We want to offer a human-sized robot hand, a left one first, for robot arms that handle tools, bottles and boxes made for people. It needs four fingers and a thumb that can lie beside the palm or come round to face the fingers. Customers are labs and light industry: indoors, dry, a bit dusty. Plan on 300 a year. Parts and assembly should stay under about 3,500 euros.

It should carry 10 kg hooked over the four fingers with the hand hanging down, and 0.5 kg at any one fingertip, thumb included. The palm has to take 100 N across its finger end. An open finger has to take 25 N pushed backwards halfway along, and a 25 N sideways knock on the tip of the thumb mustn't break the drive. A fist in free air should take no more than 2 seconds. If the emergency stop cuts the power, it must not drop what it holds. Keep the palm within 100 mm wide and 55 mm thick, the length from the arm's face to the middle fingertip within 235 mm, and the mass under 800 g with the arm adapter. It bolts to an ISO 9409-1-50-4-M6 flange and gets 24 V, 48 W at most, and RS-485 through one unpluggable cable.

We have CNC mills and lathes, printers and an electronics bench. Around us are the usual subcontractors for sheet metal, castings, plastics and rubber, gears, springs, heat treatment and coating.

---

**How many motors fit in a hand**

The 10 kg is 25 N on each of four fingers. Half a kilo at a fingertip is 5 N, and at the very end of a straight finger that acts 74.5 mm from the knuckle, so the knuckle needs 0.37 N m. The 100 N across the finger end of the palm bends the palm's foot with about 6.9 N m (69 mm of lever).

A motor for every joint would be the most dexterous layout, but five digits of three joints and a swinging thumb make sixteen. I estimate 35 g for a complete drive and 684 g for a hand with six. Ten more drives bring it to 1,034 g, against a limit of 800 g, and the price goes the same way. So I take six: one curls each digit, and the sixth swings the thumb.

Drives below the wrist would leave the palm empty. They are 50 mm long, though, and the hand already measures 210 mm from the arm's face to the middle fingertip, so 260 mm would miss the 235 mm. They go into the palm. Each finger's gear case is 19.8 mm wide, which sets the finger pitch at 20.5 mm. The thumb's bending drive lies across the palm, and the swing drive stands in the ball of the thumb, the thickest place.

**One cord for three joints**

Each digit is a row of tongues in forks. A 0.7 mm braided polyethylene cord passes the knuckle, runs over two bronze rollers and ends on a pin in the middle segment. A stainless link makes the end joint turn with the middle joint, so the tip cannot curl alone in a pinch. Return springs open the digit. A second cord could do that too, but it would need its own guides and drum groove. The springs give about 15 N mm at the straight joint, roughly twice what the finger's weight asks.

The cord's levers decide whether a straight finger stays straight when it presses. At the knuckle the lever is 5.1 mm, so each newton on the pad, 62.5 mm out, asks 62.5 / 5.1 = 12 N of cord. The two outer joints have 3.2 mm and would only bend at (36.5 + 11) / 3.2 = 15 N. The knuckle gives way first, and the pinch holds its shape.

In the hook grip the middle joint is bent and its lever has grown to about 8.3 mm. With the bar right out at the end joint, 25 N x 25.5 mm / 8.3 mm is 77 N of cord, and the spring adds 4 N. The knuckle rests on its back stop.

**Holding on without power**

Holding by motor current fails the emergency stop, and spur gears would need six brakes. A single-start worm with 4.8 degrees of lead locks itself. The price is efficiency, which I take as 0.42. A bought 12 mm coreless motor with a 35:1 gearhead gives 0.05 N m rated, so the 20-tooth wheel gets 0.05 x 20 x 0.42 = 0.42 N m. On a cord radius of 4.2 mm that is 100 N. At the current limit it is 160 N for a finger and 133 N for the thumb, whose limit is lower, for 2 s.

| Axis | Needed for 5 N at the tip | Rated |
|---|---|---|
| Finger knuckle, 74.5 mm lever | 0.37 N m | 0.48 N m |
| Thumb knuckle, 79 mm lever | 0.39 N m | 0.44 N m |
| Thumb swing, 69 mm lever | 0.35 N m | 0.42 N m |

At the limit the worm pushes with 0.67 N m / 5.02 mm = 134 N, so it runs against a thrust ball bearing rated 590 N. The worm is case-hardened steel and the wheel phosphor bronze, hobbed with a throat so that the teeth bear along a line. A magnet on each wheel shaft faces an angle sensor. A digit's whole stroke is 305 degrees of the drum, within one turn of the sensor.

**The knocked thumb**

A self-locking worm has no give. A 25 N knock at the thumb's tip is 1.73 N m, or 345 N on the wheel's teeth: 345 / (4 x 0.5 x 0.32) = 540 MPa on one tooth, where this bronze yields at about 300. A wheel large enough to take that would thicken the ball of the thumb. Instead, two disc springs press the swing wheel on a greased cone of its shaft. With 326 N of spring force and a friction of 0.12 it slips at 0.12 x 326 x (3 / sin 10° + 3.4) = 0.81 N m. The nut is set to 0.75 to 0.85 N m on a torque gauge, above the drive's peak of 0.67. The magnet sits on the shaft, so the thumb's angle is still known after a slip. The thumb's bending cord crosses the swing axis, so gripping hardly pulls the thumb round.

**What carries the load, and how it is made**

The frame is milled from 7075. Walls 16.8 mm deep run round the thumb's drive from the foot to the deck, and ribs behind the deck run on to the knuckles. I estimate 0.2 mm of bend and 70 MPa under 100 N, still to be tested.

At 300 a year I cut metal from bar and plate. Knuckle blocks, segments and tips are 7075; the back shell, wrist, base and drive housings are 6061. All five digits share base and middle segments, which makes 1,500 of each a year and serves the price. The palm and web covers are printed in PA12, because moulds for two covers would hardly pay back. The grip rubbers are moulded nitrile, since there are fifteen on a hand; that asks for walls the rubber can fill and shapes that leave their core. The palm pad is cut from sheet. Pins, bushes and rollers are turned, and the joints run bronze on steel. Motors, ball bearings, dowels, ceramic eyelets, disc springs and the connector are bought.

**Wires, assembly, repair**

One four-pole push-pull connector in the side of the wrist brings 24 V and RS-485. The lead rises through the wrist to a controller under the back shell. Each drive has its own keyed plug, so it is wired and tried on the bench first.

Digits and drives are built as units. The five bending drives go on the frame, then the fingers, the pulley for the thumb's cord, the web cover, and the thumb with its swing drive. The cords are threaded and clamped, the thumb's before its swing drive covers the clamp, then wrist, socket and controller follow. Palm cover and back shell close the hand. The base is bolted to the arm first, and four cone-point screws draw the wrist into it.

A new cord is drawn in on the old one, with the rubbers left on; for the thumb's, the swing drive comes off first. If the controller dies with the hand closed, the back shell comes off and a battery on a drive's plug opens that digit.

That is too slow for a person whose fingers are caught when the emergency stop cuts the power, as the worms hold them too. So each hand is to come with a release box, not in the model yet, which hangs within reach of the arm: a 24 V battery good for 2 A, a button, and a plug like that of the arm's lead. Pushed into the wrist's socket in place of that lead, it tells the controller to open all five digits, without the arm's power. The drives can do it: at an efficiency of 0.42 tightening takes tan 4.8° / 0.42 = 0.20 of the worm's thrust, which means 6.5 degrees of friction. Loosening takes tan (6.5° - 4.8°) = 0.03, and tan (13° - 4.8°) = 0.14 if the friction doubles at rest. The thumb's swing stays where it is, but its clutch yields to a push of 11 to 12 N on the tip. The box also lets go of any load, which has to be propped first. Its battery is checked every month, and before any hand goes to a customer the box has to be tried on a dummy finger gripped at the current limit.

The box needs a live controller. A quick release for a caught person when the controller is dead as well is missed: how to slacken a cord under 160 N by hand, from outside the covers, has to be worked out before any hand goes to a customer, and the model does not have it.

**Check against the brief**

- 10 kg hook grip: to be tested. With an even share it takes 81 N of cord against 100 N rated, but the knuckles lie at different heights, so a straight bar may load some fingers more. The share has to be worked out before the test: above 31 N a finger asks more than the rated cord force. Creep of the greased worms under vibration is to be tested too.
- 0.5 kg at each tip: met by calculation for a straight digit, whose outer joints rest on their stops; the thumb's knuckle is the tightest, at 5.6 N on the very tip. Curling a finger's outer joints from straight against that load is missed at the rated force: 5 N x 71.5 mm / 3.2 mm is 112 N of cord. The thumb's ask 125 N, and 79 N arrive. This stays open: the motors must be stronger, with a larger lid bearing in the thumb's bending drive, or the cord's levers longer at the middle joint and, to keep the pinch straight, at the knuckle too.
- 100 N across the palm: to be tested.
- 25 N back on an open finger: met by calculation. It puts 0.97 N m on the knuckle's stop, about 220 N on some 11 mm², or 20 MPa, where 7075 yields at about 500. The knuckle block's two M2 screws share 25 N x 48 mm / 3.6 mm = 333 N, and each holds some 900 N.
- 25 N on the thumb's tip: the clutch slips at 11 to 12 N. At the ends of the swing about 1 N m is left for the covers; to be tested.
- Thumb beside the palm or facing the fingers: met, it swings through 90 degrees.
- Fist within 2 s: met, 305 degrees at 222 degrees/s is 1.4 s without load.
- Grip kept without power: the worms lock at rest, as their efficiency is below 0.5; to be confirmed by the same creep test.
- Palm 89 mm wide (limit 100), 49 mm thick (limit 55): met. Length 210 mm (limit 235): met.
- Mass under 800 g: my budget was 615 g and the estimate has grown to 684 g. Within the limit, to be weighed.
- 24 V, 48 W: not shown yet; all motors at their limits draw 1.93 A, 46 W, and the electronics about 0.5 W. That leaves 3 % for the spread of the current limits, which has to be worked out; if it is wider, the controller must cap the sum.
- RS-485, one unpluggable cable, ISO flange: met, with two of the plug's four poles for the RS-485 pair, and four M6 holes on a 50 mm circle round a 31.5 mm spigot.
- Indoors, dry, a little dust: the joint gaps are open and want oil; only the worm cases are closed. Wear in dust is to be tested.
- 300 a year: the processes suit it.
- 3,500 euros: not costed. Six motors, shared segments and printed covers serve it, but prices of the bought parts and hours for milling and assembly have to be added up before release.

Other trade-offs: the fingers do not spread, there is no touch sensing, and middle and end joints cannot move apart. The lid bearing of the thumb's bending drive is the most heavily used at the current limit, with an estimated 250 N of 270. With so little to spare, its load has to be worked out exactly before release, and a larger bearing fitted or that drive's current limit lowered if it comes out higher. The clutch's torque depends on its grease, so it is set by gauge and not by turns of the nut. As the grease ages, the torque has to stay above the drive's peak of 0.67 N m and below the 0.96 N m at which a tooth yields (300 MPa x 0.64 mm² x 5.02 mm); that is to be tested.

design.py (build123d, millimetres) builds the pieces and their assembly, and ends with product, the parts list, where each made piece names the folder of its shop programs. Its other words: bodies: what moves as one, the first standing still; joins: how the copies of a body hold; joints: a tree, each at 0 in the pose drawn; stops: copies that meet at the end of a range; loops: pins that close a linkage; couples: gears, screws, belts and cables; springs: their two ends; cables: drawn only; order: each copy with the way it comes from, and how far; show: about six seconds of the product at work; stands: false if it is held, hung or bolted down; mounted: what a wall, door or bench holds; yearly: how many are made in a year; spec: the ratings, loads, sizes and flows of such a product; drives: what moves each axis; tools: tool points with their payload. Part 1 of 3:

FILE: design.py
import math

from build123d import *


# Five-finger left hand. One cord curls each digit against two return springs, a link ties its end joint to its middle joint, and a sixth drive swings the thumb.
# Hand frame: z from the wrist's foot to the fingertips, x toward the thumb, y from the back to the palm.
LIFT = 15  # the wrist's foot above the floor

# ---- Skeleton
DIGITS = "little", "ring", "middle", "index", "thumb"
FINGER_PITCH, MIDDLE_X = 20.5, 10
KNUCKLES = [(MIDDLE_X + (k - 2) * FINGER_PITCH, z) for k, z in enumerate((101, 117.5, 123, 115))]
BASE_L, MIDDLE_L, TIP_L, THUMB_TIP_L = 26, 25.5, 23, 28
SWING_X, SWING_Y = 17, 17  # the thumb's swing axis
THUMB_REACH, THUMB_Z, THUMB_LEAN, THUMB_BEND = 27.9, 45.7, 36, 13

# ---- Finger joints: a tongue in a fork; each segment has its own pin at the origin, z outward and y to the palm
PIN_D, PIN_PLAY, PIN_THREAD, PIN_PITCH, RUN_OUT = 2, 0.04, 2, 0.4, 0.5  # the threads run out, so that no neck lies where the pins are sheared
BUSH_D, BUSH_END_D, PRESS, LEAD_IN = 3.6, 3, 0.02, 0.25  # a bush's thin end leads, and its step stops on the far cheek
TONGUE_R, HOOD_Y, FORK_END, FORK_STEP_Y = 3.6, -3.9, -4.9, 0.5
FORK_W, KNUCKLE_W, TONGUE_PLAY, BUSH_PLAY = 8.4, 11.5, 0.4, 0.2
MIDDLE_JOINT = dict(ear=5.2, hood=4.6, edge=4, relief=7, shoulder_play=0)  # ear radius, end of the hood, palm edge of the ears, palm relief, gap from that edge to the tongue's shoulders at a right angle
END_JOINT = dict(ear=4.4, hood=3.8, edge=3.4, relief=6.8, shoulder_play=0.3)
EAR_PLAY, CORNER = 0.2, 1.6
HEAD_D, HEAD_SEAT_D, HEAD_H, GRIP, NECK_D, NECK_L = 4.2, 4.4, 1.1, 11.1, 3, 1.3  # the two-piece pins
PIN_TIP = GRIP / 2 + 0.7
SLOT_W, SLOT_DEPTH, NUT_SLOT_W = 0.4, 0.4, 1
KNUCKLE_HEAD_D, KNUCKLE_HEAD_H = 2.8, 0.8
OIL_D, OIL_EDGE, OIL_PITCH = 1.2, 1.3, 6
WIRE, COIL_R, COILS, COIL_PITCH, LEG, PRELOAD = 0.6, 2.6, 7, 0.62, 6.5, 85  # return spring: 15 N mm open, twice a finger's weight, and 32 N mm closed
CHANNEL_W, SEAT_Y = 5.4, -COIL_R - WIRE / 2  # the springs' legs lie on the floor of the cord's channel
GUIDE_D, GUIDE_HOLE, GUIDE_L, CORD_D = 1.5, 1.55, 8, 0.7  # the pins stand on the floors of blind holes
ROLLER_D, ROLLER_WAIST_D, ROLLER_BORE, ROLLER_W, ROLLER_WAY = 4.2, 3.8, 1.6, 3.1, 3.3
BASE_GUIDES, THUMB_GUIDE, GUIDE_FLOOR, ON_GUIDE = [(4.8, 10.5), (4.8, 16.5)], (7.7, -10.7), -3.8, (ROLLER_WAIST_D + CORD_D) / 2  # the cord runs on rollers here
ANCHOR, ANCHOR_FLOOR = (3.8, 9.5), -3.4  # the cord ends on this pin of the middle segment
LINK_ROOT, LINK_END, LINK_PIN_L, LINK_PIN_FLOOR = (-2.3, 2.9), (2.95, 2.3), 12, -5.6  # the link's pins, from the middle and the end joint; both joints turn alike
LINK_W, LINK_T, LINK_X, LINK_SCOOP, LINK_SCOOP_R = 2.8, 0.8, 2.15, (2.9, 2.8), 2.4  # the scoops clear the bushes
LINK_WAY, LINK_FLOOR, LINK_WAY_END, END_COIL_X = 6, -4.4, 16, -0.45  # in the end joint the link lies beside the spring
LINK_L = math.dist(LINK_ROOT, (LINK_END[0], MIDDLE_L + LINK_END[1]))
SLIT_W, SLIT_TOP = 2, 9.5  # the cord's way through the base sleeve of a bent digit
LINER_D, LINER_HOLE, LINER_BORE, LINER_L, LINER_MOUTH, CORD_HOLE = 3.2, 3.25, 1, 4, 2.9, 2  # ceramic eyelets, flared to both ends
GLUE = 0.02

# ---- Segments, as (radius, z), and their rubber
BASE_R, BASE_NOSE_R, BASE_CONE, SLEEVE_TOP = 7.2, 6.3, 5, 18
BASE_CORE = [(BASE_NOSE_R, -TONGUE_R), (BASE_NOSE_R, 0), (BASE_R, BASE_CONE), (BASE_R, SLEEVE_TOP), (7.4, SLEEVE_TOP), (7.1, BASE_L + MIDDLE_JOINT["ear"])]
BASE_SLEEVE = [(7.25, 0), (8.15, 4), (8.4, 10), (8.3, SLEEVE_TOP)]
THUMB_SLEEVE = [(0, 7.6, -7.2, 9.5), (5, 8.5, -8.1, 11), (10, 8.5, -8.1, 10.8), (SLEEVE_TOP, 8.4, -8.2, 10)]  # z, half width, back, palm; a mould fills no thinner back
APRON_Y, KNUCKLE_SHOULDER, PALM_SHOULDER = -5.3, 4, 7.2
MIDDLE_R, MIDDLE_NECK_R, COLLAR_TOP = 6.6, 6.35, 22.2
MIDDLE_CORE = [(MIDDLE_R, -TONGUE_R), (MIDDLE_R, 6.7), (6.25, 8.2), (MIDDLE_R, 8.2), (MIDDLE_R, COLLAR_TOP - 0.6), (MIDDLE_NECK_R, COLLAR_TOP + 0.6), (MIDDLE_NECK_R, MIDDLE_L + END_JOINT["ear"])]
MIDDLE_SLEEVE = [(7.65, 4.8), (7.7, 8.6), (7.5, COLLAR_TOP)]
THUMB_MIDDLE_SLEEVE = [(4.8, 7.65, -7.5, 9), (COLLAR_TOP, 7.55, -7.5, 8.5)]
SLEEVE_NOTCH, PANEL, PANEL_R = 8.3, (12, 17.7), 7.45  # a mould fills no thinner floor under the thumb's panel
SCALLOP = [(0.5, 3), (6.4, 3), (6.4, 4.6), (5, 7.6, 0.8), (0.5, KNUCKLE_SHOULDER, 4)]  # in the sides of the thumb's base sleeve; the cheek behind it is left open for the bend
TIP_R, CAP_R, DOME_Z, CAP_NOTCH, NAIL_Z, NAIL_Y = 5.85, 6.7, 11, 7.3, 13.5, -0.6
TIP_CHANNEL = LEG + CORNER + 0.1

# ---- Knuckle block and thumb bracket
BLOCK_W, BLOCK_BACK, BLOCK_PALM, BLOCK_END, BLOCK_STOP, BLOCK_STEP = 14.5, -5.2, 10.5, -15.5, -1.9, -8.8
BLOCK_EAR_R, BLOCK_EAR_AT, BLOCK_RELIEF, BLOCK_HOLES = 4.4, (-0.8, -0.8), 7.6, (-3.4, -9.9)
BLOCK_SCREWS, BLOCK_TAP, BLOCK_HOLE_END = [(-4.5, -12.9), (4.5, -12.9)], 7.2, 3
HUB_R, HUB_Z, NECK_TOP, ARM_X, TRUNNION_D, TRUNNION_L, NOTCH_W = 4.5, 26.8, 33.3, 12.5, 4, 3, 2.2
ARM = [(ARM_X, HUB_Z), (15.3, HUB_Z, 4), (22.8, 32.4, 6), (25.2, 35.7, 4), (30.9, 41.2), (24.6, 47.1), (22.4, 45.3, 1.6), (20.9, 46.5, 1), (ARM_X, 43.5, 3)]
ARM_GUIDE_X, ARM_CHANNEL, LINER_X = 14.8, (-0.4, -22.6), -1  # the channel's floor and end

# ---- Worm drive: z along the wheel's shaft, y along the worm
MODULE, TEETH, WORM_PD, WHEEL_W, BACKLASH = 0.5, 20, 6, 4, 0.04
LEAD_ANGLE = math.degrees(math.asin(MODULE / WORM_PD))
LEAD = math.pi * MODULE / math.cos(math.radians(LEAD_ANGLE))
WHEEL_PD = MODULE * TEETH / math.cos(math.radians(LEAD_ANGLE))
CENTRES = round((WORM_PD + WHEEL_PD) / 2, 2)
THROAT = [(-2, 0.42), (-1, 0.17), (0, 0), (1, 0.17), (2, 0.42)]  # across the wheel's face, and how far its flanks rise round the worm; the ends are eased
WHEEL_D, WHEEL_THROAT_D = 11.3, WHEEL_PD + 2 * MODULE
WORM_HUB_D, WORM_NECK_D, WORM_START, WORM_HUB_END, WORM_THREAD, WORM_SHOULDER, WORM_BORE_L, SET_SCREW_AT = 5.6, 4.7, -6.5, -4.1, 3.1, 3.9, 6.8, -5.3
THRUST_WASHER = 2.2, 5, 0.3  # between a cord drive's worm and the motor's nose; the cord's pull goes the other way, into the thrust bearing
MOTOR_D, MOTOR_L, GEARHEAD_L, MOTOR_CAP_D, MOTOR_CAP_L, NOSE_D, NOSE_L, NOSE_PITCH = 12, 30, 11, 10, 3, 9, 3, 0.5
MOTOR_SHAFT_D, MOTOR_SHAFT_L, MOTOR_FLAT = 2, 9.5, 0.7
# Bearings: bore, outside, width, ring shoulders. Static ratings 225 N (684), 270 N (MR104ZZ), 170 N (MR105ZZ), 75 N (MF63ZZ) and 590 N (F3-8M);
# at the current limit they carry 155 N, 175 N (the thumb's 250 N), 130 N, 30 N and 135 N.
LOW_BEARING, LID_BEARING, SWING_BEARING, WORM_BEARING = (4, 9, 2.5, 5.2, 7.5), (4, 10, 4, 5.6, 8.4), (5, 10, 4, 6.4, 8.6), (3, 6, 2.5, 3.7, 5)
WORM_BEARING_FLANGE, THRUST_BEARING, THRUST_RACE = (7.2, 0.6), (3, 8, 3.5), 1.1
LOW_SEAT_D, LID_SEAT_D, WORM_SEAT_D, WORM_ROOM_D = LOW_BEARING[1] - 0.01, LID_BEARING[1] - 0.01, WORM_BEARING[1] - 0.01, THRUST_BEARING[1] + 0.1  # N7
RING_PRESS = 0.006  # m5, on the journals of worm and lid
CASE_X, CASE_Y, CASE_Z, CASE_CORNER, CASE_ROUND = (-6.4, 13.4), (-9.9, 9.4), (-6.2, 5.3), 2, 4
POCKET_D, POCKET_Z, SHAFT_HOLE = 11.5, -2.9, 6.6
THRUST_SEAT, WORM_SEAT = WORM_SHOULDER + THRUST_BEARING[2], CASE_Y[1] + WORM_BEARING_FLANGE[1] - WORM_BEARING[2]
SWING_MOTOR_AT = WORM_START - THRUST_BEARING[2] - NOSE_L  # the swing is loaded both ways, and has a second thrust bearing on the motor's nose
SLEEVE = THRUST_BEARING[0] - 0.02, THRUST_BEARING[2] - 0.3, 0.15  # diameter, length and chamfer, in that bearing
SWING_CASE_START = SWING_MOTOR_AT + 0.3  # the nose is screwed in until the worm has no end play
BOSS_R, BOSS_END, BOSS_Z, CHIP_ROOM_Y, CHIP_ROOM_Z = 4.8, -9.9, -8.6, -5.7, -7.3
LID_TAP, SENSOR_TAP, LEG_TAP, SHAFT_TAP, NOSE_TAP, NOSE_DRILL = 6, 4, 7, 4.5, 3.8, 4.6  # depths
SENSOR_SCREWS, SENSOR_T, SENSOR_PADS_Y = [(-2.7, -7.7), (2.7, -7.7)], 1, -4.7
EAR_X, EAR_END, EAR_T, CASE_SCREWS = 2, -14.7, 3.8, [(-4.5, -12.3), (-0.2, -12.3)]
HOLD_DOWN, HOLD_DOWN_TAP = (2, 7.4), 5.5  # the thumb's cord pulls toward the ear, so a third screw holds the far end of its drive down
LID_R, LID_EAR_R, LID_Z, LID_TOP, LID_SCREW_R, LID_ANGLES = 6.4, 2.1, 3.2, 6.6, 8.1, (116, 279)
COLLAR_D, COLLAR_BORE, COLLAR_Z, COLLAR_NOTCH, NOTCH_ANGLE, NOTCH_Z = 12, 10.3, (7.7, 10.8), 2.5, 40, 8.3  # round the drum, too close for a slack cord to leave it
WHEEL_HEX, DRUM_HEX, SWING_HEX, PILOT_UNDER, HEX_PLAY, SHAFT_FLOAT = 4.4, 3.4, 4.3, 0.1, 0.03, 0.3  # the lid's bearing locates the shaft, and the low one floats
DRUM_Z, SHAFT_END, SWING_HUB_Z, SWING_SHAFT_END = LID_Z + LID_BEARING[2], 9.9, 8, 11
CORD_R, CORD_Z, DRUM_FLANGE_D, DRUM_FLANGE, DRUM_GROOVE, DRUM_EDGE, CLAMP_T = 4.2, 9.3, 10, 0.5, 1.6, 0.3, 1.4  # a digit's whole stroke is 305 degrees, within the sensor's one turn
DRUM_D, DRUM_TOP, TAIL_D, TAIL_GAP = 2 * CORD_R - CORD_D, CORD_Z + DRUM_GROOVE / 2, 4.8, 0.2  # the cord's end lies round this step, squeezed flat by the clamp
KNOT_D, KNOT_AT, KNOT_EDGE = 2.6, (3.6, 150), 0.5  # pocket for the stopper knot on that end, at a radius and an angle that face a flat of the hexagon
MAGNET_D, MAGNET_H, MAGNET_HOLE, MAGNET_SEAT = 3, 2, 3.05, 0.8
SHAFT_START, DRUM_HEX_Z = POCKET_Z - LOW_BEARING[2], DRUM_Z - 0.1
LEGS, LEG_W = [(-4.1, -8.9), (10.7, 2.4)], 5.2  # of the swing housing, toward the worm and along it; their screws clear the wrist

# ---- Slip clutch of the thumb's swing: disc springs press the wheel on a cone of its shaft, through a keyed washer
CONE_D, CONE_ANGLE, CONE_END, WHEEL_HUB_D, WHEEL_HUB_L = 6, 10, 2.4, 8.4, 0.3  # the diameter at the middle of the wheel's face; too steep to lock itself
SWING_HOB_PD = 7.5  # a cone places the wheel less exactly than a collar, so a larger hob crowns its flanks; the shop's hob leaves no deeper throat
CLUTCH_THREAD, CLUTCH_PITCH, CLUTCH_FLATS, CLUTCH_ROOM = 5, 0.5, 4.3, 3  # the low bearing and the sensor lie so much further from the wheel than in a cord's drive
CLUTCH_WASHER_D, CLUTCH_WASHER_T, CLUTCH_WASHER_PLAY, CLUTCH_NUT_FLATS, CLUTCH_NUT_H = 10.2, 0.5, 0.2, 7, 1.8
DISC_BORE, DISC_D, DISC_T, DISC_CONE = 5.2, 10, 0.4, 0.3  # DIN 2093 B 10
DISCS, DISC_TRAVEL = 2, 0.16  # nested, and pressed so far by the nut
WHEEL_HUB_Z = -WHEEL_W / 2 - WHEEL_HUB_L
DISC_Z = WHEEL_HUB_Z - CLUTCH_WASHER_T
CLUTCH_NUT_Z = DISC_Z - DISCS * DISC_T - DISC_CONE + DISC_TRAVEL

# ---- Frame
DECK_Y, DECK_T, TRAY_Y, RIB_Y, RIB_W, POST_Y, STUD_Y, POST_D = -7.5, 2.2, -14.3, 2.5, 2.5, -13.2, 6, 4.6
DRIVE_OFFSET, DRIVE_DROP, TAB_END, SEAT_END, SEAT_W, SEAT_LIP = 5, 25.7, -9.3, -11.5, 17, 1
FLEX_X, FLEX_Z, SWING_Z, FOOT_Z, FOOT_TOP = 16.9, 33.4, 43, 21.9, 26
WALL_X, WALL_TOP, DECK_Z, CROSS_RIB_TOP = (-27.7, 30.4), 51.5, 49, 60.3
DECK_ROOT = [(-33.5, DECK_Z, 2), (WALL_X[0], DECK_Z, 2.1), (WALL_X[0], 46), (WALL_X[1], 46)]
DECK = [*DECK_ROOT, (WALL_X[1], 62, 4), (41.9, 72, 4), (41.9, 99.5, 2), (24.5, 99.5), (24.5, 105.7), (18.5, 108.2), (-4.5, 108.2), (-4.5, 102), (-19, 102), (-19, 89.5, 2), (-39.5, 89.5), (-39.5, 66, 4), (-33.5, 60, 4)]
TRAY = [(-14, FOOT_Z), (14, FOOT_Z), (14, FOOT_TOP), (23, FOOT_TOP, 4), (WALL_X[1], 35, 4), (WALL_X[1], WALL_TOP), (WALL_X[0], WALL_TOP), (WALL_X[0], 32.6, 4), (-22, 26.8, 4)]
# Deep walls round the thumb's drive carry the hand's moment from the ribs down to the foot
WALLS = [(-14, FOOT_Z), (14, FOOT_Z), (14, 22.9), (22.4, 22.9), (29.3, 29.4, 10), (WALL_X[1], 35), (WALL_X[1], DECK_Z), (22.1, DECK_Z), (22.1, WALL_TOP, 2.1), (WALL_X[0], WALL_TOP), (WALL_X[0], 26.2, 4), (-20, 22.6)]
GUSSET = [(WALL_X[0], DECK_Z), (-17.7, DECK_Z), (-17.7, WALL_TOP), (-19.9, WALL_TOP, 2.1), (-19.9, 55.5), (WALL_X[0], 55.5, 2)]
TRAY_POCKET = [(27.2, FOOT_TOP, 6), (27.2, 47.1, 2.1), (9.5, 47.1), (7.5, 47.8), (-23.8, 47.8, 2.1), (-23.8, 33, 4.1), (-15.5, 31, 4.1), (-14, FOOT_TOP, 4.1)]
TRAY_WINDOW, LEAD_NOTCH, PLUG_ROOM, PLUG_ROOM_Y = (-9, 0.5, 28.5, 37.5), (-4, 4, 44.5, 56), (-15, 15, 49, 56), -13.4
LEAD_WAY = (1.6, BOSS_R + 0.03, EAR_END, -6)  # beside each drive's boss: motor and sensor leads pass the frame by one opening, plug first
FOOT = [(-14, TRAY_Y), (14, TRAY_Y), (14, 2, 3), (22.4, 2, 2), (22.4, 23.7, 4), (4, 23.7, 3), (-4, 13, 4), (-14, 13, 4)]
RIBS = [(-23.7, 55.5), (-3.2, 73.5), (17.3, 78.5)]  # x and upper end; the palm cover is screwed to their ends
BACK_RIBS, SIDE_RIB, BACK_RIB_Y = [(22, WALL_X[1], 98.6), (1.6, 9.4, 106), (-18.6, -11.2, 101)], (-38, -33, 66, 85), -12  # between the sensor boards, up to the knuckles
COVER_SCREWS, WEB_SCREW = RIBS + [(17.3, 61)], (32.4, 44.5)
POST_TAP = 6  # depth
BOARD_SCREWS, BOARD_T = [(-19, 58), (19, 58), (-13.2, 92), (5, 92)], 1.2
BOARD = [(-22, 55, 1), (22, 55, 1), (22, 83, 1), (20.5, 84.5, 1), (20.5, 95, 1), (-16, 95, 1), (-16, 82.2, 1), (-22, 82.2, 1)]
HEADERS = [(-22, 68), (-22, 77), (22, 77), (22, 68), (10.6, 55), (-10.6, 55)]  # mouths of the six drives' sockets on the controller
SUPPLY_HEADER, HEADER_Y = (0, 55), POST_Y - BOARD_T - 1.5
WRIST_SCREW_R, LEAD_HOLE, DOWEL_D, DOWEL_L, DOWEL_Z = 9.3, 11, 3, 16, 18  # the lead's hole passes its plug
FLEX_Y, FINGER_Y = TRAY_Y - CASE_Z[0], DECK_Y - CASE_Z[0]
LINER_Y, THUMB_CORD_Z = FINGER_Y + CORD_Z, FLEX_Z - CORD_R  # the eyelets are in line with the drums
PULLEY_D, PULLEY_FLANGE_D, PULLEY_HUB_D, PULLEY_BORE, PULLEY_W, PULLEY_GROOVE = 6, 8, 4.6, 3.05, 2, 1
PULLEY_AT = 8, FLEX_Y + CORD_Z + (PULLEY_D + CORD_D) / 2
DOWELS = [PULLEY_AT, (-PULLEY_AT[0], -PULLEY_AT[1])]  # the first also carries the pulley of the thumb's cord
GUARD_D, GUARD_HUB_D, GUARD_PLAY, GUARD_T, GUARD_SECTOR = 10, 5.4, 0.15, 0.8, (150, 255)
TRUNNION_BUSH = 4, 5.5, 4, 9.5, 0.75  # bore, outside, length, flange and its thickness

# ---- Back shell and palm cover: the outline as (x, z, radius)
PALM = [(22, 20.2, 5), (31.8, 28.8, 20), (37.3, 44, 60), (39, 64.6, 1.7), (43.8, 67.2, 4.8), (43.8, 102.4, 4.8), (29, 111.6, 36), (-3, 113, 120), (-28.5, 108.3, 28),
        (-40.9, 91.3, 3), (-45, 89.3, 4.8), (-45, 54, 110), (-41.2, 33.6, 22), (-33.2, 25.3, 5), (-22, 20.2, 20)]
SHELL_H, SHELL_WALL, SHELL_EDGE, SHELL_FILLET, PARTING_Y = 20.5, 1.5, 2, 3.2, -4
BAND = [(20.5, 2.6), (35, 2.6), (50, 2.6), (65, 2.5), (80, 2), (95, 0.8), (105, -0.2)]  # z and rise
BAND_LEFT, BAND_RIGHT, SIDE_SLOPE = (-28.2, -22.6), (20, 27), 0.8
BAND_FOOT, BAND_BEVEL = [(-40, 28.4, 0), (-21, 20.7, 0), (21, 20.7, 0), (40, 35.6, 0), (40, 120, 0), (-40, 120, 0)], [(-12, -1.6), (-25, 3.2)]  # y and inset
LIP_Y, LIP_X, LIP_Z = -10, (-40.2, 39.6), 86
SHELL_SCREWS, RECESS_D, RECESS_Y, SHELL_BOSS_D = [(-20.1, 86.2), (24.7, 89.6), (-30.3, 56.7), (26.8, 49.7)], 4.2, -15.4, 6.4
COVER_Y, COVER_WALL, COVER_EDGE, WEB_Y, WEB_X, WEB_Z, SEAM = 12.5, 1.5, 4, 7.6, 28.8, 64.5, 0.3
COVER_STEPS, HEEL_R = (-21.3, -1, 23.1), 7
HEEL = [(-40, 9, 49), (-31, 16, 51), (-22, 19.5, 52), (-10, 23.2, 56), (3, 25.9, 59), (16, 26.1, 58.7), (30, 26, 57.5)]  # x, y, z of the ball of the thumb
PAD, PAD_T = [(-37, 60, 5), (10, 61, 4), (14, 68, 4), (38, 71, 5), (38, 98, 5), (12, 106, 14), (-15, 100, 6), (-19, 85, 4), (-37, 84, 5)], 1.5

# ---- Wrist, connector and base
WRIST_R, WRIST_BORE_R, WRIST_FLARE_R, WRIST_Z, WRIST_WALL = 17, 12.5, 19, -2, 4
SPIGOT_D, SPIGOT_PLAY, SPIGOT_END, SPIGOT_ROOM = 31, 0.03, -8.5, 0.5  # the wrist stands in the base
SPIGOT_R = (SPIGOT_D - SPIGOT_PLAY) / 2
WRIST = [(SPIGOT_R - 0.6, SPIGOT_END), (SPIGOT_R, SPIGOT_END + 0.6), (SPIGOT_R, WRIST_Z), (WRIST_FLARE_R, WRIST_Z), (WRIST_FLARE_R, -1), (WRIST_R, 1.5), (WRIST_R, FOOT_Z)]
PLUG_ANGLE, PLUG_Z, SOCKET_SEAT, SOCKET_THREAD, SOCKET_PITCH, SOCKET_HOLE, SOCKET_RECESS = 210, 8.7, 15.2, 9, 0.6, 9.1, 11  # push-pull connector of size 0B
SOCKET_FLATS, SOCKET_FLANGE_D, NUT_D, NUT_H = 8.3, 12, 10.6, 1.6  # the socket comes from inside and is keyed by its flats; its ring nut is turned from outside
FLAT_W, FLAT_TOP, SOCKET_END, PLUG_END, OUTLET_AT, OUTLET_D = 16.4, 15.7, 6.5, 37.6, 30.5, 7.6
# The base is bolted to the arm first. Four cone-point screws in its rim then draw the wrist down, by dimples that lie a little high, and clock it
LOCK_ANGLES, LOCK_D, LOCK_L, LOCK_Z, LOCK_TAP_R, DIMPLE_D, DIMPLE_PILOT, DIMPLE_RISE = (55, 125, PLUG_ANGLE, 330), 4, 10, -5.8, 24.5, 3.2, 1.5, 0.15
FLANGE_D, FLANGE_Z, BOLT_CIRCLE, CENTRING_D, ARM_DOWEL_D = 63, -12, 50, 31.5, 6  # ISO 9409-1-50-4-M6, with its spigot
BOLT_HEAD_D, BOLT_HEAD_H, ARM_DOWEL_AT, LEAD_NOTCH_D = 10.5, 6.2, -45, 8.2  # the plug's 3.5 mm lead bends outward in the notch
DESK_POCKET, DESK_POCKET_Z = (-35, 35, -48, -34), -6
FLANGE_HOLES, FLANGE_HOLE_D = [(x, 11) for x in (-23, 23)], 2.2
DESK_W, DESK_Y, DESK_L, DESK_Z, DESK_R, DESK_SLOPE = 78, -31, 23, 3.8, 10.5, 20
FASCIA_RIM, FASCIA_T = 1.3, 1.5

CLEAR = {1.6: 1.8, 2: 2.2, 3: 3.4, 4: 4.5, 6: 6.6}
SUNK_D = 4.5  # head of an ISO 10642 M2
ADD, CUT, KEEP = Mode.ADD, Mode.SUBTRACT, Mode.INTERSECT
ON_FLOOR = Align.CENTER, Align.CENTER, Align.MIN


# ---------------------------------------------------------------- Features
def outline(corners):
    """A face through corners (u, v) or (u, v, radius)."""
    points, turns = [Vector(c[0], c[1]) for c in corners], []
    for k, p in enumerate(points):
        a, b = (points[k - 1] - p).normalized(), (points[(k + 1) % len(points)] - p).normalized()
        radius, half = corners[k][2] if len(corners[k]) > 2 else 0, math.radians(a.get_angle(b)) / 2
        reach = radius / math.tan(half)
        turns.append((p + a * reach, p + (a + b).normalized() * (radius / math.sin(half) - radius), p + b * reach) if radius else (p, None, p))
    edges = []
    for (start, middle, end), following in zip(turns, turns[1:] + turns[:1]):
        edges += [Edge.make_three_point_arc(start, middle, end)] if middle else []
        edges += [Edge.make_line(end, following[0])] if (end - following[0]).length > 1e-6 else []
    face = Face(Wire(edges))
    return face if face.normal_at().Z > 0 else -face


def inset(corners, by):
    """The corners of an anticlockwise outline, moved inward."""
    out = []
    for k, (u, v, radius) in enumerate(corners):
        p = Vector(u, v)
        a, b = (p - Vector(corners[k - 1][:2])).normalized(), (Vector(corners[(k + 1) % len(corners)][:2]) - p).normalized()
        q = p + Vector(-a.Y - b.Y, a.X + b.X) * (by / (1 + a.dot(b)))
        out.append((q.X, q.Y, max(radius - math.copysign(by, a.cross(b).Z), 0)))
    return out


def rectangle(u0, u1, v0, v1, radius=0):
    return [(u0, v0, radius), (u1, v0, radius), (u1, v1, radius), (u0, v1, radius)]


def hexagon(flats):
    return [(flats / 3**0.5 * math.cos(k * math.pi / 3), flats / 3**0.5 * math.sin(k * math.pi / 3)) for k in range(6)]


def polar(radius, angle):
    return radius * math.cos(math.radians(angle)), radius * math.sin(math.radians(angle))


def extruded(axis, sketch, start, end, mode=ADD, at=Location()):
    """Extrudes corners or a sketch along an axis: across x it is drawn in (y, z), across y in (x, z), across z in (x, y)."""
    plane, way = {"x": (Plane.YZ, 1), "y": (Plane.XZ, -1), "z": (Plane.XY, 1)}[axis]
    faces = [outline(sketch)] if isinstance(sketch, list) else sketch.faces()
    place = at * plane.offset(way * start).location
    return extrude([f.moved(place) for f in faces], amount=way * (end - start), dir=Plane(place).z_dir, mode=mode)


def rounds(axis, spots, d, start, end, mode=CUT, at=Location()):
    """Round holes along an axis, or round bosses."""
    with BuildSketch() as circles:
        with Locations(*spots):
            Circle(d / 2)
    return extruded(axis, circles.sketch, start, end, mode, at)


def turned(profile, mode=ADD, at=Location(), solid=True):
    """Revolves (radius, z) about z; a solid profile is closed along the axis."""
    corners = [(0, profile[0][1]), *profile, (0, profile[-1][1])] if solid else profile
    corners = [c for c, before in zip(corners, corners[-1:] + corners) if c[:2] != before[:2]]
    return revolve(outline(corners).moved(at * Plane.XZ.location), Axis.Z.located(at), mode=mode)


def countersink(at):
    """Seat of an M2 countersunk head, whose top lies at the origin."""
    turned([(CLEAR[2] / 2, (CLEAR[2] - SUNK_D) / 2), (SUNK_D / 2, 0), (SUNK_D / 2, 0.5)], CUT, at)


def lead_in(d, at, size=LEAD_IN):
    """Chamfer of a hole whose mouth lies at the origin and looks along z."""
    turned([(d / 2, -size), (d / 2 + size, 0)], CUT, at)


def facing(point, way):
    return Plane(point, z_dir=way).location


def tube(bore, d, length, edge):
    with BuildPart() as ring:
        turned([(bore / 2, 0), (d / 2 - edge, 0), (d / 2, edge), (d / 2, length - edge), (d / 2 - edge, length), (bore / 2, length)], solid=False)
    return ring.part


# ---------------------------------------------------------------- Digits
def channel(width, floor, start, end, at=Location()):
    """A pocket from the palm side."""
    extruded("y", rectangle(-width / 2, width / 2, start, end, CORNER), floor, 25, CUT, at)


def fork(joint, z):
    """Ears, hood and slot of the joint at z. The hood's end is the stop of the next segment."""
    at = Pos(0, 0, z)
    with BuildSketch() as waste:
        add(outline([(-10, joint["hood"]), (0, joint["hood"]), (0, 0), (10, 0), (10, 10), (-10, 10)]))
        Circle(joint["ear"], mode=CUT)
        add(outline([(joint["edge"], -joint["relief"], CORNER), (10, -joint["relief"]), (10, 10), (joint["edge"], 10)]))
    extruded("x", waste.sketch, -10, 10, CUT, at)
    channel(FORK_W, HOOD_Y, FORK_END, 10, at)
    channel(FORK_W, FORK_STEP_Y, -joint["relief"], 10, at)
    rounds("x", [(0, z)], NECK_D, -10, 10)
    for side in (-1, 1):
        rounds("x", [(0, z)], HEAD_SEAT_D, side * GRIP / 2, side * 10)
        lead_in(NECK_D, facing((side * GRIP / 2, 0, z), (side, 0, 0)))
    rounds("y", [(0, z + hole) for hole in oil_holes(joint)], OIL_D, -10, 0)


def oil_holes(joint):
    return [joint["hood"] - OIL_EDGE, joint["hood"] - OIL_EDGE - OIL_PITCH]


def bush_seat(width):
    rounds("x", [(0, 0)], BUSH_END_D, -10, 0)
    rounds("x", [(0, 0)], BUSH_D, 0, 10)
    lead_in(BUSH_D, facing((width / 2, 0, 0), (1, 0, 0)))


def tongue(joint, radius, at=Location()):
    """The tongue for that joint on a core of that radius; at turns it against the core. The middle joint's shoulders stop the closed digit on the ears, and spare the link."""
    stop, shoulder, side = joint["hood"], joint["edge"] + joint["shoulder_play"], (FORK_W - TONGUE_PLAY) / 2
    with BuildSketch() as around:
        add(outline([(-10, -10), (10, -10), (10, joint["relief"]), (radius, joint["relief"]), (*polar(TONGUE_R, -20),), (0, 0), (HOOD_Y, 0), (HOOD_Y, stop), (-10, stop)]))
        Circle(TONGUE_R, mode=CUT)
        with Locations((HOOD_Y, stop - CORNER)):
            Circle(CORNER)  # room for the hood's edge
        add(outline([(-10, 0), (-TONGUE_R, 0), (-TONGUE_R, stop - CORNER), (-10, stop - CORNER)]))
    extruded("x", around.sketch, -10, 10, CUT, at)
    with BuildSketch() as cheek:
        add(outline([(-10, -10), (10, -10), (10, shoulder), (0, shoulder), (0, stop), (-10, stop)]))
        Circle(joint["ear"] + EAR_PLAY)
    for way in (-1, 1):
        extruded("x", cheek.sketch, way * side, way * 10, CUT, at)
    channel(LINK_WAY, HOOD_Y, -10, stop - 0.9)  # room for link and coil
    bush_seat(2 * side)


def make_base_segment():
    with BuildPart() as segment:
        turned(BASE_CORE)
        with BuildSketch() as around:
            add(outline([(-10, -10), (10, -10), (10, PALM_SHOULDER), (BASE_R, PALM_SHOULDER), (*polar(TONGUE_R, -27),), (0, 0), (0, BLOCK_STOP), (-10, BLOCK_STOP)]))
            Circle(TONGUE_R, mode=CUT)
        extruded("x", around.sketch, -10, 10, CUT)
        for way in (-1, 1):
            extruded("x", rectangle(-10, 10, -10, KNUCKLE_SHOULDER), way * (KNUCKLE_W - TONGUE_PLAY) / 2, way * 10, CUT)
        bush_seat(KNUCKLE_W - TONGUE_PLAY)
        fork(MIDDLE_JOINT, BASE_L)
        channel(CHANNEL_W, SEAT_Y, -10, LEG + CORNER)
        channel(ROLLER_WAY, SEAT_Y, 0, BASE_L)
        channel(CHANNEL_W, HOOD_Y, -10, -FORK_END)  # room for the coil
        rounds("x", BASE_GUIDES, GUIDE_HOLE, GUIDE_FLOOR, 10)
        rounds("x", [(LINK_ROOT[0], BASE_L + LINK_ROOT[1])], GUIDE_HOLE, LINK_PIN_FLOOR, 10)
    return segment.part


def make_middle_segment():
    with BuildPart() as segment:
        turned(MIDDLE_CORE)
        tongue(MIDDLE_JOINT, MIDDLE_R)
        with BuildSketch() as swept:  # by the link's pin
            SlotArc(Edge.make_circle(math.hypot(*LINK_ROOT) + 0.7, Plane.XY, start := math.degrees(math.atan2(*LINK_ROOT[::-1])), start + 90), 2 * CORNER)
        extruded("x", swept.sketch, -10, 10, CUT)
        fork(END_JOINT, MIDDLE_L)
        channel(LINK_WAY, SEAT_Y, MIDDLE_L - LEG - CORNER, MIDDLE_L)
        for floor, end in ((LINK_FLOOR, LINK_WAY_END), (SEAT_Y, MIDDLE_L)):
            extruded("y", rectangle(-ROLLER_WAY / 2, LINK_WAY / 2, 0, end, CORNER), floor, 10, CUT)
        rounds("x", [ANCHOR], GUIDE_HOLE, ANCHOR_FLOOR, 10)
    return segment.part


def make_link():
    """From the pin in the base segment's fork, at the origin, along x to the pin in the tip. Spring and work both pull on it."""
    with BuildPart() as link:
        with BuildSketch():
            with Locations((LINK_L / 2, 0)):
                SlotCenterToCenter(LINK_L, LINK_W)
            with Locations(LINK_SCOOP, (LINK_L - LINK_SCOOP[0], -LINK_SCOOP[1])):
                Circle(LINK_SCOOP_R, mode=CUT)
        extrude(amount=LINK_T)
        rounds("z", [(0, 0), (LINK_L, 0)], GUIDE_HOLE, 0, LINK_T)
    return link.part


ROLLER = [(ROLLER_D / 2, 0), (ROLLER_D / 2, 0.3), (ROLLER_WAIST_D / 2, 1), (ROLLER_WAIST_D / 2, ROLLER_W - 1), (ROLLER_D / 2, ROLLER_W - 0.3), (ROLLER_D / 2, ROLLER_W)]


def make_roller():
    with BuildPart() as roller:
        turned(ROLLER)
        rounds("z", [(0, 0)], ROLLER_BORE, 0, ROLLER_W)
    return roller.part


def dome(radius, start, top, mode=ADD):
    """A round shank that ends in half an ellipsoid."""
    with BuildSketch(Plane.XZ) as section:
        with Locations((0, DOME_Z)):
            Ellipse(radius, top - DOME_Z)
        add(outline(rectangle(-20, 20, -20, DOME_Z)), mode=CUT)
        add(outline(rectangle(-radius, radius, start, DOME_Z)))
        add(outline(rectangle(-20, 0, -20, 40)), mode=CUT)
    return revolve(section.sketch, Axis.Z, mode=mode)


def tip_seat(bend):
    return SEAT_Y * math.cos(math.radians(bend)) - LEG * math.sin(math.radians(bend))


def tip(length, bend):
    """A tip whose stop leaves it bent by so many degrees."""
    with BuildPart() as core:
        dome(TIP_R, -TONGUE_R, length - CAP_R + TIP_R)
        tongue(END_JOINT, TIP_R, Rot(bend, 0, 0))
        channel(LINK_WAY, tip_seat(bend), -10, TIP_CHANNEL)
        rounds("x", [LINK_END], GUIDE_HOLE, -10, 10, at=Rot(bend, 0, 0))  # the fork's ears keep this pin in
    return core.part


def make_fingertip():
    return tip(TIP_L, 0)


def make_thumb_tip():
    return tip(THUMB_TIP_L, THUMB_BEND)


def cap(length, bend, palm_z, nail_z):
    """Rubber over collar and pulp; the metal shows as the nail."""
    with BuildPart() as rubber:
        dome(CAP_R, 0, length)
        dome(TIP_R + GLUE, -1, length - CAP_R + TIP_R + GLUE, CUT)
        with BuildSketch() as below:
            add(outline([(-10, -5), (10, -5), (10, palm_z), (5.2, palm_z), (END_JOINT["edge"], 3.9), (-4.2, 3.9), (-4.2, CAP_NOTCH), (-10, CAP_NOTCH)]))
            Circle(END_JOINT["ear"] + 0.25)
        extruded("x", below.sketch, -10, 10, CUT, Rot(bend, 0, 0))
        extruded("x", [(-10, nail_z), (NAIL_Y, NAIL_Z), (NAIL_Y, 40), (-10, 40)], -10, 10, CUT)
    return rubber.part


def make_fingertip_cap():
    return cap(TIP_L, 0, 7.5, NAIL_Z)


def make_thumb_cap():
    return cap(THUMB_TIP_L, THUMB_BEND, 5.2, NAIL_Z - 2.5)


def trim_base_sleeve(shoulder):
    turned([(BASE_NOSE_R + GLUE, 0), (BASE_R + GLUE, BASE_CONE), (BASE_R + GLUE, SLEEVE_TOP)], CUT)
    extruded("x", [(APRON_Y, -1), (13, -1), (13, shoulder), (5.5, shoulder), (0.5, KNUCKLE_SHOULDER, 6), (APRON_Y, KNUCKLE_SHOULDER, 1)], -10, 10, CUT)
    extruded("y", rectangle(-SLIT_W / 2, SLIT_W / 2, -5, SLIT_TOP, 0.9), 0, 13, CUT)


def make_base_sleeve():
    with BuildPart() as sleeve:
        turned(BASE_SLEEVE)
        trim_base_sleeve(PALM_SHOULDER)
    return sleeve.part


def oval(rows):
    """The thumb's rubber is thicker on the palm side."""
    sections = []
    for z, half, back, palm in rows:
        with BuildSketch(Plane.XY.offset(z), mode=Mode.PRIVATE) as section:
            with Locations((0, (back + palm) / 2)):
                Ellipse((palm - back) / 2, half, rotation=90)
        sections += section.sketch.faces()
    loft(sections, ruled=True)


def make_thumb_base_sleeve():
    with BuildPart() as sleeve:
        oval(THUMB_SLEEVE)
        trim_base_sleeve(KNUCKLE_SHOULDER + 0.6)
        extruded("x", SCALLOP, -10, 10, CUT)
    return sleeve.part


def trim_middle_sleeve():
    rounds("z", [(0, 0)], 2 * (MIDDLE_R + GLUE), 0, MIDDLE_L)
    with BuildSketch() as below:
        add(outline([(-10, 0), (10, 0), (10, SLEEVE_NOTCH), (MIDDLE_JOINT["edge"], SLEEVE_NOTCH, 1), (MIDDLE_JOINT["edge"], 1), (HOOD_Y, 1), (HOOD_Y, SLEEVE_NOTCH, 0.5), (-10, SLEEVE_NOTCH)]))
        Circle(MIDDLE_JOINT["ear"] + 0.25)
    extruded("x", below.sketch, -10, 10, CUT)


def make_middle_sleeve():
    with BuildPart() as sleeve:
        turned(MIDDLE_SLEEVE)
        trim_middle_sleeve()
        top = MIDDLE_L - END_JOINT["relief"] - 0.2
        extruded("x", [(END_JOINT["edge"] - 0.4, top, 1), (10, top), (10, MIDDLE_L), (END_JOINT["edge"] - 0.4, MIDDLE_L)], -10, 10, CUT)  # room for the curled tip
    return sleeve.part


def make_thumb_middle_sleeve():
    with BuildPart() as sleeve:
        oval(THUMB_MIDDLE_SLEEVE)
        trim_middle_sleeve()
        extruded("x", [(-10, COLLAR_TOP + 0.3), (6.4, COLLAR_TOP - 0.5), (10, COLLAR_TOP - 3.5), (10, MIDDLE_L), (-10, MIDDLE_L)], -10, 10, CUT)
        with BuildSketch() as panel:
            add(outline(rectangle(-10, 10, -0.6, 10)))
            Circle(PANEL_R, mode=CUT)
        extruded("z", panel.sketch, *PANEL, CUT)
    return sleeve.part


def knuckle_fork(at=Location()):
    """Slot, spring seat and pin holes of a knuckle. The top of the back wall is the base segment's stop."""
    channel(KNUCKLE_W, HOOD_Y, FORK_END, 10, at)
    channel(KNUCKLE_W, FORK_STEP_Y, -BLOCK_RELIEF, 10, at)
    extruded("y", rectangle(-KNUCKLE_W / 2, KNUCKLE_W / 2, BLOCK_STOP, 10), -10, 0, CUT, at)
    channel(CHANNEL_W, SEAT_Y, -LEG - 1.1, 0, at)
    rounds("x", [(0, 0)], PIN_D, -10, 0, at=at)
    rounds("x", [(0, 0)], PIN_THREAD, 0, 10, at=at)
    lead_in(PIN_D, at * facing((-BLOCK_W / 2, 0, 0), (-1, 0, 0)), 0.15)


def knuckle_body():
    front, level = BLOCK_EAR_AT[0] + BLOCK_EAR_R, BLOCK_EAR_AT[1]
    with BuildSketch(mode=Mode.PRIVATE) as side:
        add(outline([(BLOCK_BACK, BLOCK_END), (BLOCK_PALM, BLOCK_END), (BLOCK_PALM, BLOCK_STEP), (front, BLOCK_STEP, 2.1), (front, level), (BLOCK_BACK, level)]))
        with Locations(BLOCK_EAR_AT):
            Circle(BLOCK_EAR_R)
    return extruded("x", side.sketch, -BLOCK_W / 2, BLOCK_W / 2)


def make_knuckle_block():
    with BuildPart() as block:
        knuckle_body()
        knuckle_fork()
        rounds("z", [(0, LINER_Y)], LINER_HOLE, BLOCK_STEP - LINER_L, BLOCK_STEP)
        rounds("z", [(0, LINER_Y)], CORD_HOLE, BLOCK_END, BLOCK_STEP)
        rounds("y", [(0, z) for z in BLOCK_HOLES], OIL_D, BLOCK_BACK, BLOCK_HOLE_END)
        rounds("y", BLOCK_SCREWS, 2, BLOCK_BACK, BLOCK_BACK + BLOCK_TAP)
    return block.part


THUMB_FORK = Pos(THUMB_REACH, 0, THUMB_Z) * Rot(0, THUMB_LEAN, 0) * Rot(0, 0, 90)
ARM_GUIDE = ARM_GUIDE_X, THUMB_CORD_Z + ON_GUIDE
HUB_TOP, HUB_NOSE, HEX_END, HEX_FLOOR = SWING_Z - SWING_HUB_Z, SWING_Z - DRUM_Z, SWING_Z - SWING_SHAFT_END - 0.3, SWING_Z - SWING_SHAFT_END - 0.7


def thumb_arm():
    ear = (THUMB_FORK * Pos(0, *BLOCK_EAR_AT)).position
    with BuildSketch(mode=Mode.PRIVATE) as side:
        add(outline(ARM))
        with Locations((ear.X, ear.Z)):
            Circle(BLOCK_EAR_R)
    return extruded("y", side.sketch, -BLOCK_W / 2, BLOCK_W / 2)

def make_thumb_bracket():
    """Its z axis is the swing axis. The cord crosses that axis in the notch of the hub."""
    with BuildPart() as bracket:
        thumb_arm()
        extruded("y", [(0, HUB_Z), (ARM_X, HUB_Z), (ARM_X, NECK_TOP), (0, NECK_TOP)], -HUB_R, HUB_R)
        turned([(TRUNNION_D / 2 - 0.3, HUB_Z - TRUNNION_L), (TRUNNION_D / 2 - 0.01, HUB_Z - TRUNNION_L + 0.3), (TRUNNION_D / 2 - 0.01, HUB_Z), (HUB_R, HUB_Z), (HUB_R, HUB_TOP)])
        rounds("z", [(0, 0)], SWING_BEARING[3], HUB_TOP, HUB_NOSE, ADD)  # stops on the bearing's inner ring
        knuckle_fork(THUMB_FORK)
        channel(ROLLER_WAY, *ARM_CHANNEL, 0, THUMB_FORK)
        extruded("y", rectangle(-10, LINER_X + 0.4, THUMB_CORD_Z - NOTCH_W / 2, THUMB_CORD_Z + NOTCH_W / 2, NOTCH_W / 2), -10, 10, CUT)
        extruded("z", hexagon(SWING_HEX), HEX_END, HUB_NOSE, CUT, Rot(0, 0, 90))
        rounds("z", [(0, 0)], SWING_HEX - PILOT_UNDER, HEX_FLOOR, HUB_NOSE)
        rounds("x", [(0, THUMB_CORD_Z)], LINER_HOLE, -HUB_R, LINER_X + LINER_L)
        rounds("x", [(0, THUMB_CORD_Z)], CORD_HOLE, 0, ARM_GUIDE_X)
        rounds("y", [ARM_GUIDE], GUIDE_HOLE, GUIDE_FLOOR, 10)
        rounds("x", [THUMB_GUIDE], GUIDE_HOLE, GUIDE_FLOOR, 10, at=THUMB_FORK)
    return bracket.part


SHANK_R, NECK_R, TIGHT_NECK_R = (PIN_D - PIN_PLAY) / 2, (NECK_D - PIN_PLAY) / 2, (NECK_D + PRESS) / 2  # a joint pin is pressed into its ear, so it does not turn with its nut
JOINT_SHANK, KNUCKLE_SHANK = GRIP / 2 - NECK_L - RUN_OUT, (BLOCK_W + KNUCKLE_W) / 2 - RUN_OUT
JOINT_PIN = [(HEAD_D / 2 - 0.2, -GRIP / 2 - HEAD_H), (HEAD_D / 2, 0.2 - GRIP / 2 - HEAD_H), (HEAD_D / 2, -GRIP / 2), (TIGHT_NECK_R, -GRIP / 2), (TIGHT_NECK_R, NECK_L - 0.15 - GRIP / 2),
             (TIGHT_NECK_R - 0.15, NECK_L - GRIP / 2), (SHANK_R, NECK_L - GRIP / 2), (SHANK_R, JOINT_SHANK), (PIN_THREAD / 2, JOINT_SHANK), (PIN_THREAD / 2, PIN_TIP - 0.25), (PIN_THREAD / 2 - 0.25, PIN_TIP)]
JOINT_NUT = [(NECK_R - 0.15, -NECK_L), (NECK_R, 0.15 - NECK_L), (NECK_R, 0), (HEAD_D / 2, 0), (HEAD_D / 2, HEAD_H - 0.2), (HEAD_D / 2 - 0.2, HEAD_H)]
KNUCKLE_PIN = [(KNUCKLE_HEAD_D / 2 - 0.1, -KNUCKLE_HEAD_H), (KNUCKLE_HEAD_D / 2, 0.1 - KNUCKLE_HEAD_H), (KNUCKLE_HEAD_D / 2, 0), (SHANK_R, 0), (SHANK_R, KNUCKLE_SHANK),
               (PIN_THREAD / 2, KNUCKLE_SHANK), (PIN_THREAD / 2, BLOCK_W - 0.25), (PIN_THREAD / 2 - 0.25, BLOCK_W)]


def make_joint_pin():
    with BuildPart() as pin:
        turned(JOINT_PIN)
    return pin.part


def make_joint_nut():
    with BuildPart() as nut:
        turned(JOINT_NUT)
        rounds("z", [(0, 0)], PIN_THREAD, -NECK_L, HEAD_H)
        extruded("z", rectangle(-3, 3, -NUT_SLOT_W / 2, NUT_SLOT_W / 2), HEAD_H - SLOT_DEPTH, HEAD_H, CUT)
    return nut.part


def make_knuckle_pin():
    with BuildPart() as pin:
        turned(KNUCKLE_PIN)
        extruded("z", rectangle(-3, 3, -SLOT_W / 2, SLOT_W / 2), -KNUCKLE_HEAD_H, SLOT_DEPTH - KNUCKLE_HEAD_H, CUT)
    return pin.part


def bush_profile(length, gap):
    """For a tongue with that gap between its cheeks."""
    thin, thick, step = (BUSH_END_D + PRESS) / 2, (BUSH_D + PRESS) / 2, (length - gap) / 2
    return [(thin - 0.15, 0), (thin, 0.15), (thin, step), (thick, step), (thick, length - LEAD_IN), (thick - LEAD_IN, length)]


KNUCKLE_BUSH, JOINT_BUSH = bush_profile(KNUCKLE_W - BUSH_PLAY, CHANNEL_W), bush_profile(FORK_W - BUSH_PLAY, LINK_WAY)


def bush(profile):
    with BuildPart() as sleeve:
        turned(profile)
        rounds("z", [(0, 0)], PIN_D, 0, profile[-1][1])
        lead_in(PIN_D, facing((0, 0, 0), (0, 0, -1)), 0.15)
    return sleeve.part


def make_knuckle_bush():
    return bush(KNUCKLE_BUSH)


def make_joint_bush():
    return bush(JOINT_BUSH)


def make_return_spring():
    """Coiled about z from z = 0; the legs point to -y and +y."""
    with BuildPart() as spring:
        for k in range(COILS):
            turn = Edge.make_helix(COIL_PITCH, COIL_PITCH, COIL_R, (0, 0, k * COIL_PITCH))
            add(Solid.sweep(Face(Wire.make_circle(WIRE / 2, Plane((COIL_R, 0, k * COIL_PITCH), x_dir=(1, 0, 0), z_dir=(0, 1, 0)))), Wire([turn]), is_frenet=True))
        rounds("y", [(COIL_R, 0)], WIRE, -LEG, 0, ADD)
        rounds("y", [(COIL_R, COILS * COIL_PITCH)], WIRE, 0, LEG, ADD)
    return spring.part


# ---------------------------------------------------------------- Worm drives
def boss_outline(play=0):
    r = BOSS_R + play
    return [(-r, BOSS_END - play, 2.1 + play), (r, BOSS_END - play, 2.1 + play), (r, r, r), (-r, r, r)]


def lid_screws(side=1):
    return [(side * x, y) for x, y in (polar(LID_SCREW_R, a) for a in LID_ANGLES)]


def gear_case(side, start, room=0):
    """The closed, greased case of worm and wheel, with the worm on that side, the motor at start, and so much room for a clutch. The boss carries the sensor and locates the case."""
    boss, seat, floor = BOSS_Z - room, SHAFT_START - room, POCKET_Z - room
    corners = [(CASE_X[0], start, CASE_CORNER), (CASE_X[1], start, CASE_CORNER), (CASE_X[1], CASE_Y[1], 1.5), (CASE_X[0], CASE_Y[1], CASE_ROUND)]
    extruded("z", [(side * x, y, r) for x, y, r in corners], *CASE_Z)
    extruded("z", boss_outline(), boss, CASE_Z[0])
    turned([(SHAFT_HOLE / 2, boss), (SHAFT_HOLE / 2, seat), (LOW_SEAT_D / 2, seat), (LOW_SEAT_D / 2, floor - 0.3), (LOW_SEAT_D / 2 + 0.3, floor),
            (POCKET_D / 2, floor), (POCKET_D / 2, CASE_Z[1])], CUT)
    extruded("z", rectangle(-SHAFT_HOLE / 2, SHAFT_HOLE / 2, CHIP_ROOM_Y, SHAFT_HOLE / 2, CORNER)[:2] + [(SHAFT_HOLE / 2, 0), (-SHAFT_HOLE / 2, 0)], boss, CHIP_ROOM_Z - room, CUT)
    core = (NOSE_D - NOSE_PITCH) / 2
    turned([(NOSE_D / 2, start), (NOSE_D / 2, start + NOSE_TAP), (core, start + NOSE_TAP), (core, start + NOSE_DRILL), (WORM_ROOM_D / 2, start + NOSE_DRILL), (WORM_ROOM_D / 2, THRUST_SEAT),
            (WORM_SEAT_D / 2, THRUST_SEAT), (WORM_SEAT_D / 2, CASE_Y[1] - LEAD_IN), (WORM_SEAT_D / 2 + LEAD_IN, CASE_Y[1])], CUT, facing((side * CENTRES, 0, 0), (0, 1, 0)))
    rounds("z", lid_screws(side), 2, CASE_Z[1] - LID_TAP, CASE_Z[1])
    rounds("z", SENSOR_SCREWS, 1.6, boss, boss + SENSOR_TAP)


def make_drive_housing():
    with BuildPart() as housing:
        extruded("z", [(CASE_X[0], EAR_END, CASE_CORNER), (EAR_X, EAR_END, CASE_CORNER), (EAR_X, CASE_Y[0] + 3), (CASE_X[0], CASE_Y[0] + 3)], CASE_Z[0], CASE_Z[0] + EAR_T)
        gear_case(1, CASE_Y[0])
        rounds("z", CASE_SCREWS, 2, CASE_Z[0], CASE_Z[0] + EAR_T)
        rounds("z", [HOLD_DOWN], 2, CASE_Z[0], CASE_Z[0] + HOLD_DOWN_TAP)
    return housing.part


LEG_END = SWING_Z - FOOT_TOP


def make_swing_housing():
    with BuildPart() as housing:
        rounds("z", [(-x, y) for x, y in LEGS], LEG_W, CASE_Z[1] - 1, LEG_END, ADD)
        extruded("z", rectangle(CASE_X[0], -CASE_X[0], BOSS_END, -CASE_X[0], CASE_ROUND), CASE_Z[0] - CLUTCH_ROOM, CASE_Z[0])  # round the clutch
        gear_case(-1, SWING_CASE_START, CLUTCH_ROOM)
        rounds("z", [(-x, y) for x, y in LEGS], 2, LEG_END - LEG_TAP, LEG_END)
    return housing.part


def lid_body(top):
    with BuildSketch() as flange:
        Circle(LID_R)
        for angle in LID_ANGLES:
            with Locations(polar(LID_SCREW_R / 2, angle)):
                SlotCenterToCenter(LID_SCREW_R, 2 * LID_EAR_R, rotation=angle)
        fillet([v for v in flange.vertices() if abs(math.hypot(v.X, v.Y) - LID_R) < 0.01 and abs(v.Y) > 0.01], CORNER)
    extruded("z", flange.sketch, CASE_Z[1], LID_TOP)
    turned([(POCKET_D / 2 - 0.21, LID_Z), (POCKET_D / 2 - 0.01, LID_Z + 0.2), (POCKET_D / 2 - 0.01, LID_TOP), (COLLAR_D / 2, LID_TOP), (COLLAR_D / 2, top)])
    turned([(LID_SEAT_D / 2 + 0.2, LID_Z), (LID_SEAT_D / 2, LID_Z + 0.2), (LID_SEAT_D / 2, DRUM_Z), (LID_BEARING[4] / 2, DRUM_Z), (LID_BEARING[4] / 2, top)], CUT)
    rounds("z", lid_screws(), CLEAR[2], LID_Z, LID_TOP)


def make_drive_lid():
    """The cord leaves a finger's drum by one notch of the collar, and the thumb's by the other."""
    with BuildPart() as lid:
        lid_body(COLLAR_Z[1])
        rounds("z", [(0, 0)], COLLAR_BORE, *COLLAR_Z)
        extruded("z", rectangle(-8, 8, -COLLAR_NOTCH / 2, COLLAR_NOTCH / 2), NOTCH_Z, COLLAR_Z[1], CUT, Rot(0, 0, NOTCH_ANGLE))
    return lid.part


def make_swing_lid():
    with BuildPart() as lid:
        lid_body(COLLAR_Z[0])
    return lid.part


WORM_END, WORM_JOURNAL_R = WORM_SEAT + WORM_BEARING[2], (WORM_BEARING[0] + RING_PRESS) / 2
WORM_BLANK = [(WORM_HUB_D / 2, WORM_START), (WORM_HUB_D / 2, WORM_HUB_END), (WORM_NECK_D / 2, WORM_HUB_END), (WORM_NECK_D / 2, -WORM_THREAD), (WORM_PD / 2 + MODULE, -WORM_THREAD),
              (WORM_PD / 2 + MODULE, WORM_THREAD), (WORM_NECK_D / 2, WORM_THREAD), (WORM_NECK_D / 2, WORM_SHOULDER),
              (WORM_JOURNAL_R, WORM_SHOULDER), (WORM_JOURNAL_R, WORM_END - 0.4), (WORM_JOURNAL_R - 0.4, WORM_END)]
WORM_ROOT_R = WORM_PD / 2 - 1.2 * MODULE
WORM_ROOT_W = LEAD / 2 + BACKLASH - 2 * 1.2 * MODULE * math.tan(math.radians(20))


def make_worm():
    """One start, right hand; a groove passes +x at z = 0."""
    with BuildPart() as worm:
        turned(WORM_BLANK[2:])
        rise = 2.5 * MODULE
        mouth = WORM_ROOT_W / 2 + rise * math.tan(math.radians(20))
        groove = outline([(WORM_ROOT_R, -WORM_ROOT_W / 2), (WORM_ROOT_R + rise, -mouth), (WORM_ROOT_R + rise, mouth), (WORM_ROOT_R, WORM_ROOT_W / 2)]).moved(Plane.XZ.location)
        turn = Solid.sweep(groove, Wire([Edge.make_helix(LEAD, LEAD, WORM_PD / 2)]), is_frenet=True)
        for k in range(-3, 3):
            add(turn.moved(Pos(0, 0, k * LEAD)), mode=CUT)
        turned(WORM_BLANK[:2])
        rounds("z", [(0, 0)], MOTOR_SHAFT_D, WORM_START, WORM_START + WORM_BORE_L)
        rounds("y", [(0, SET_SCREW_AT)], 1.6, 0, 4)
    return worm.part


def make_bearing_sleeve():
    """Centres the swing worm's second thrust bearing on the motor's shaft."""
    return tube(MOTOR_SHAFT_D, *SLEEVE)


THROAT_R = CENTRES - WHEEL_THROAT_D / 2  # the rim is hollowed round the worm's core


def wheel_blank():
    with BuildSketch(Plane.XZ) as section:
        add(outline(rectangle(0, WHEEL_D / 2, -WHEEL_W / 2, WHEEL_W / 2)))
        with Locations((CENTRES, 0)):
            Circle(THROAT_R, mode=CUT)
    return revolve(section.sketch, Axis.Z)
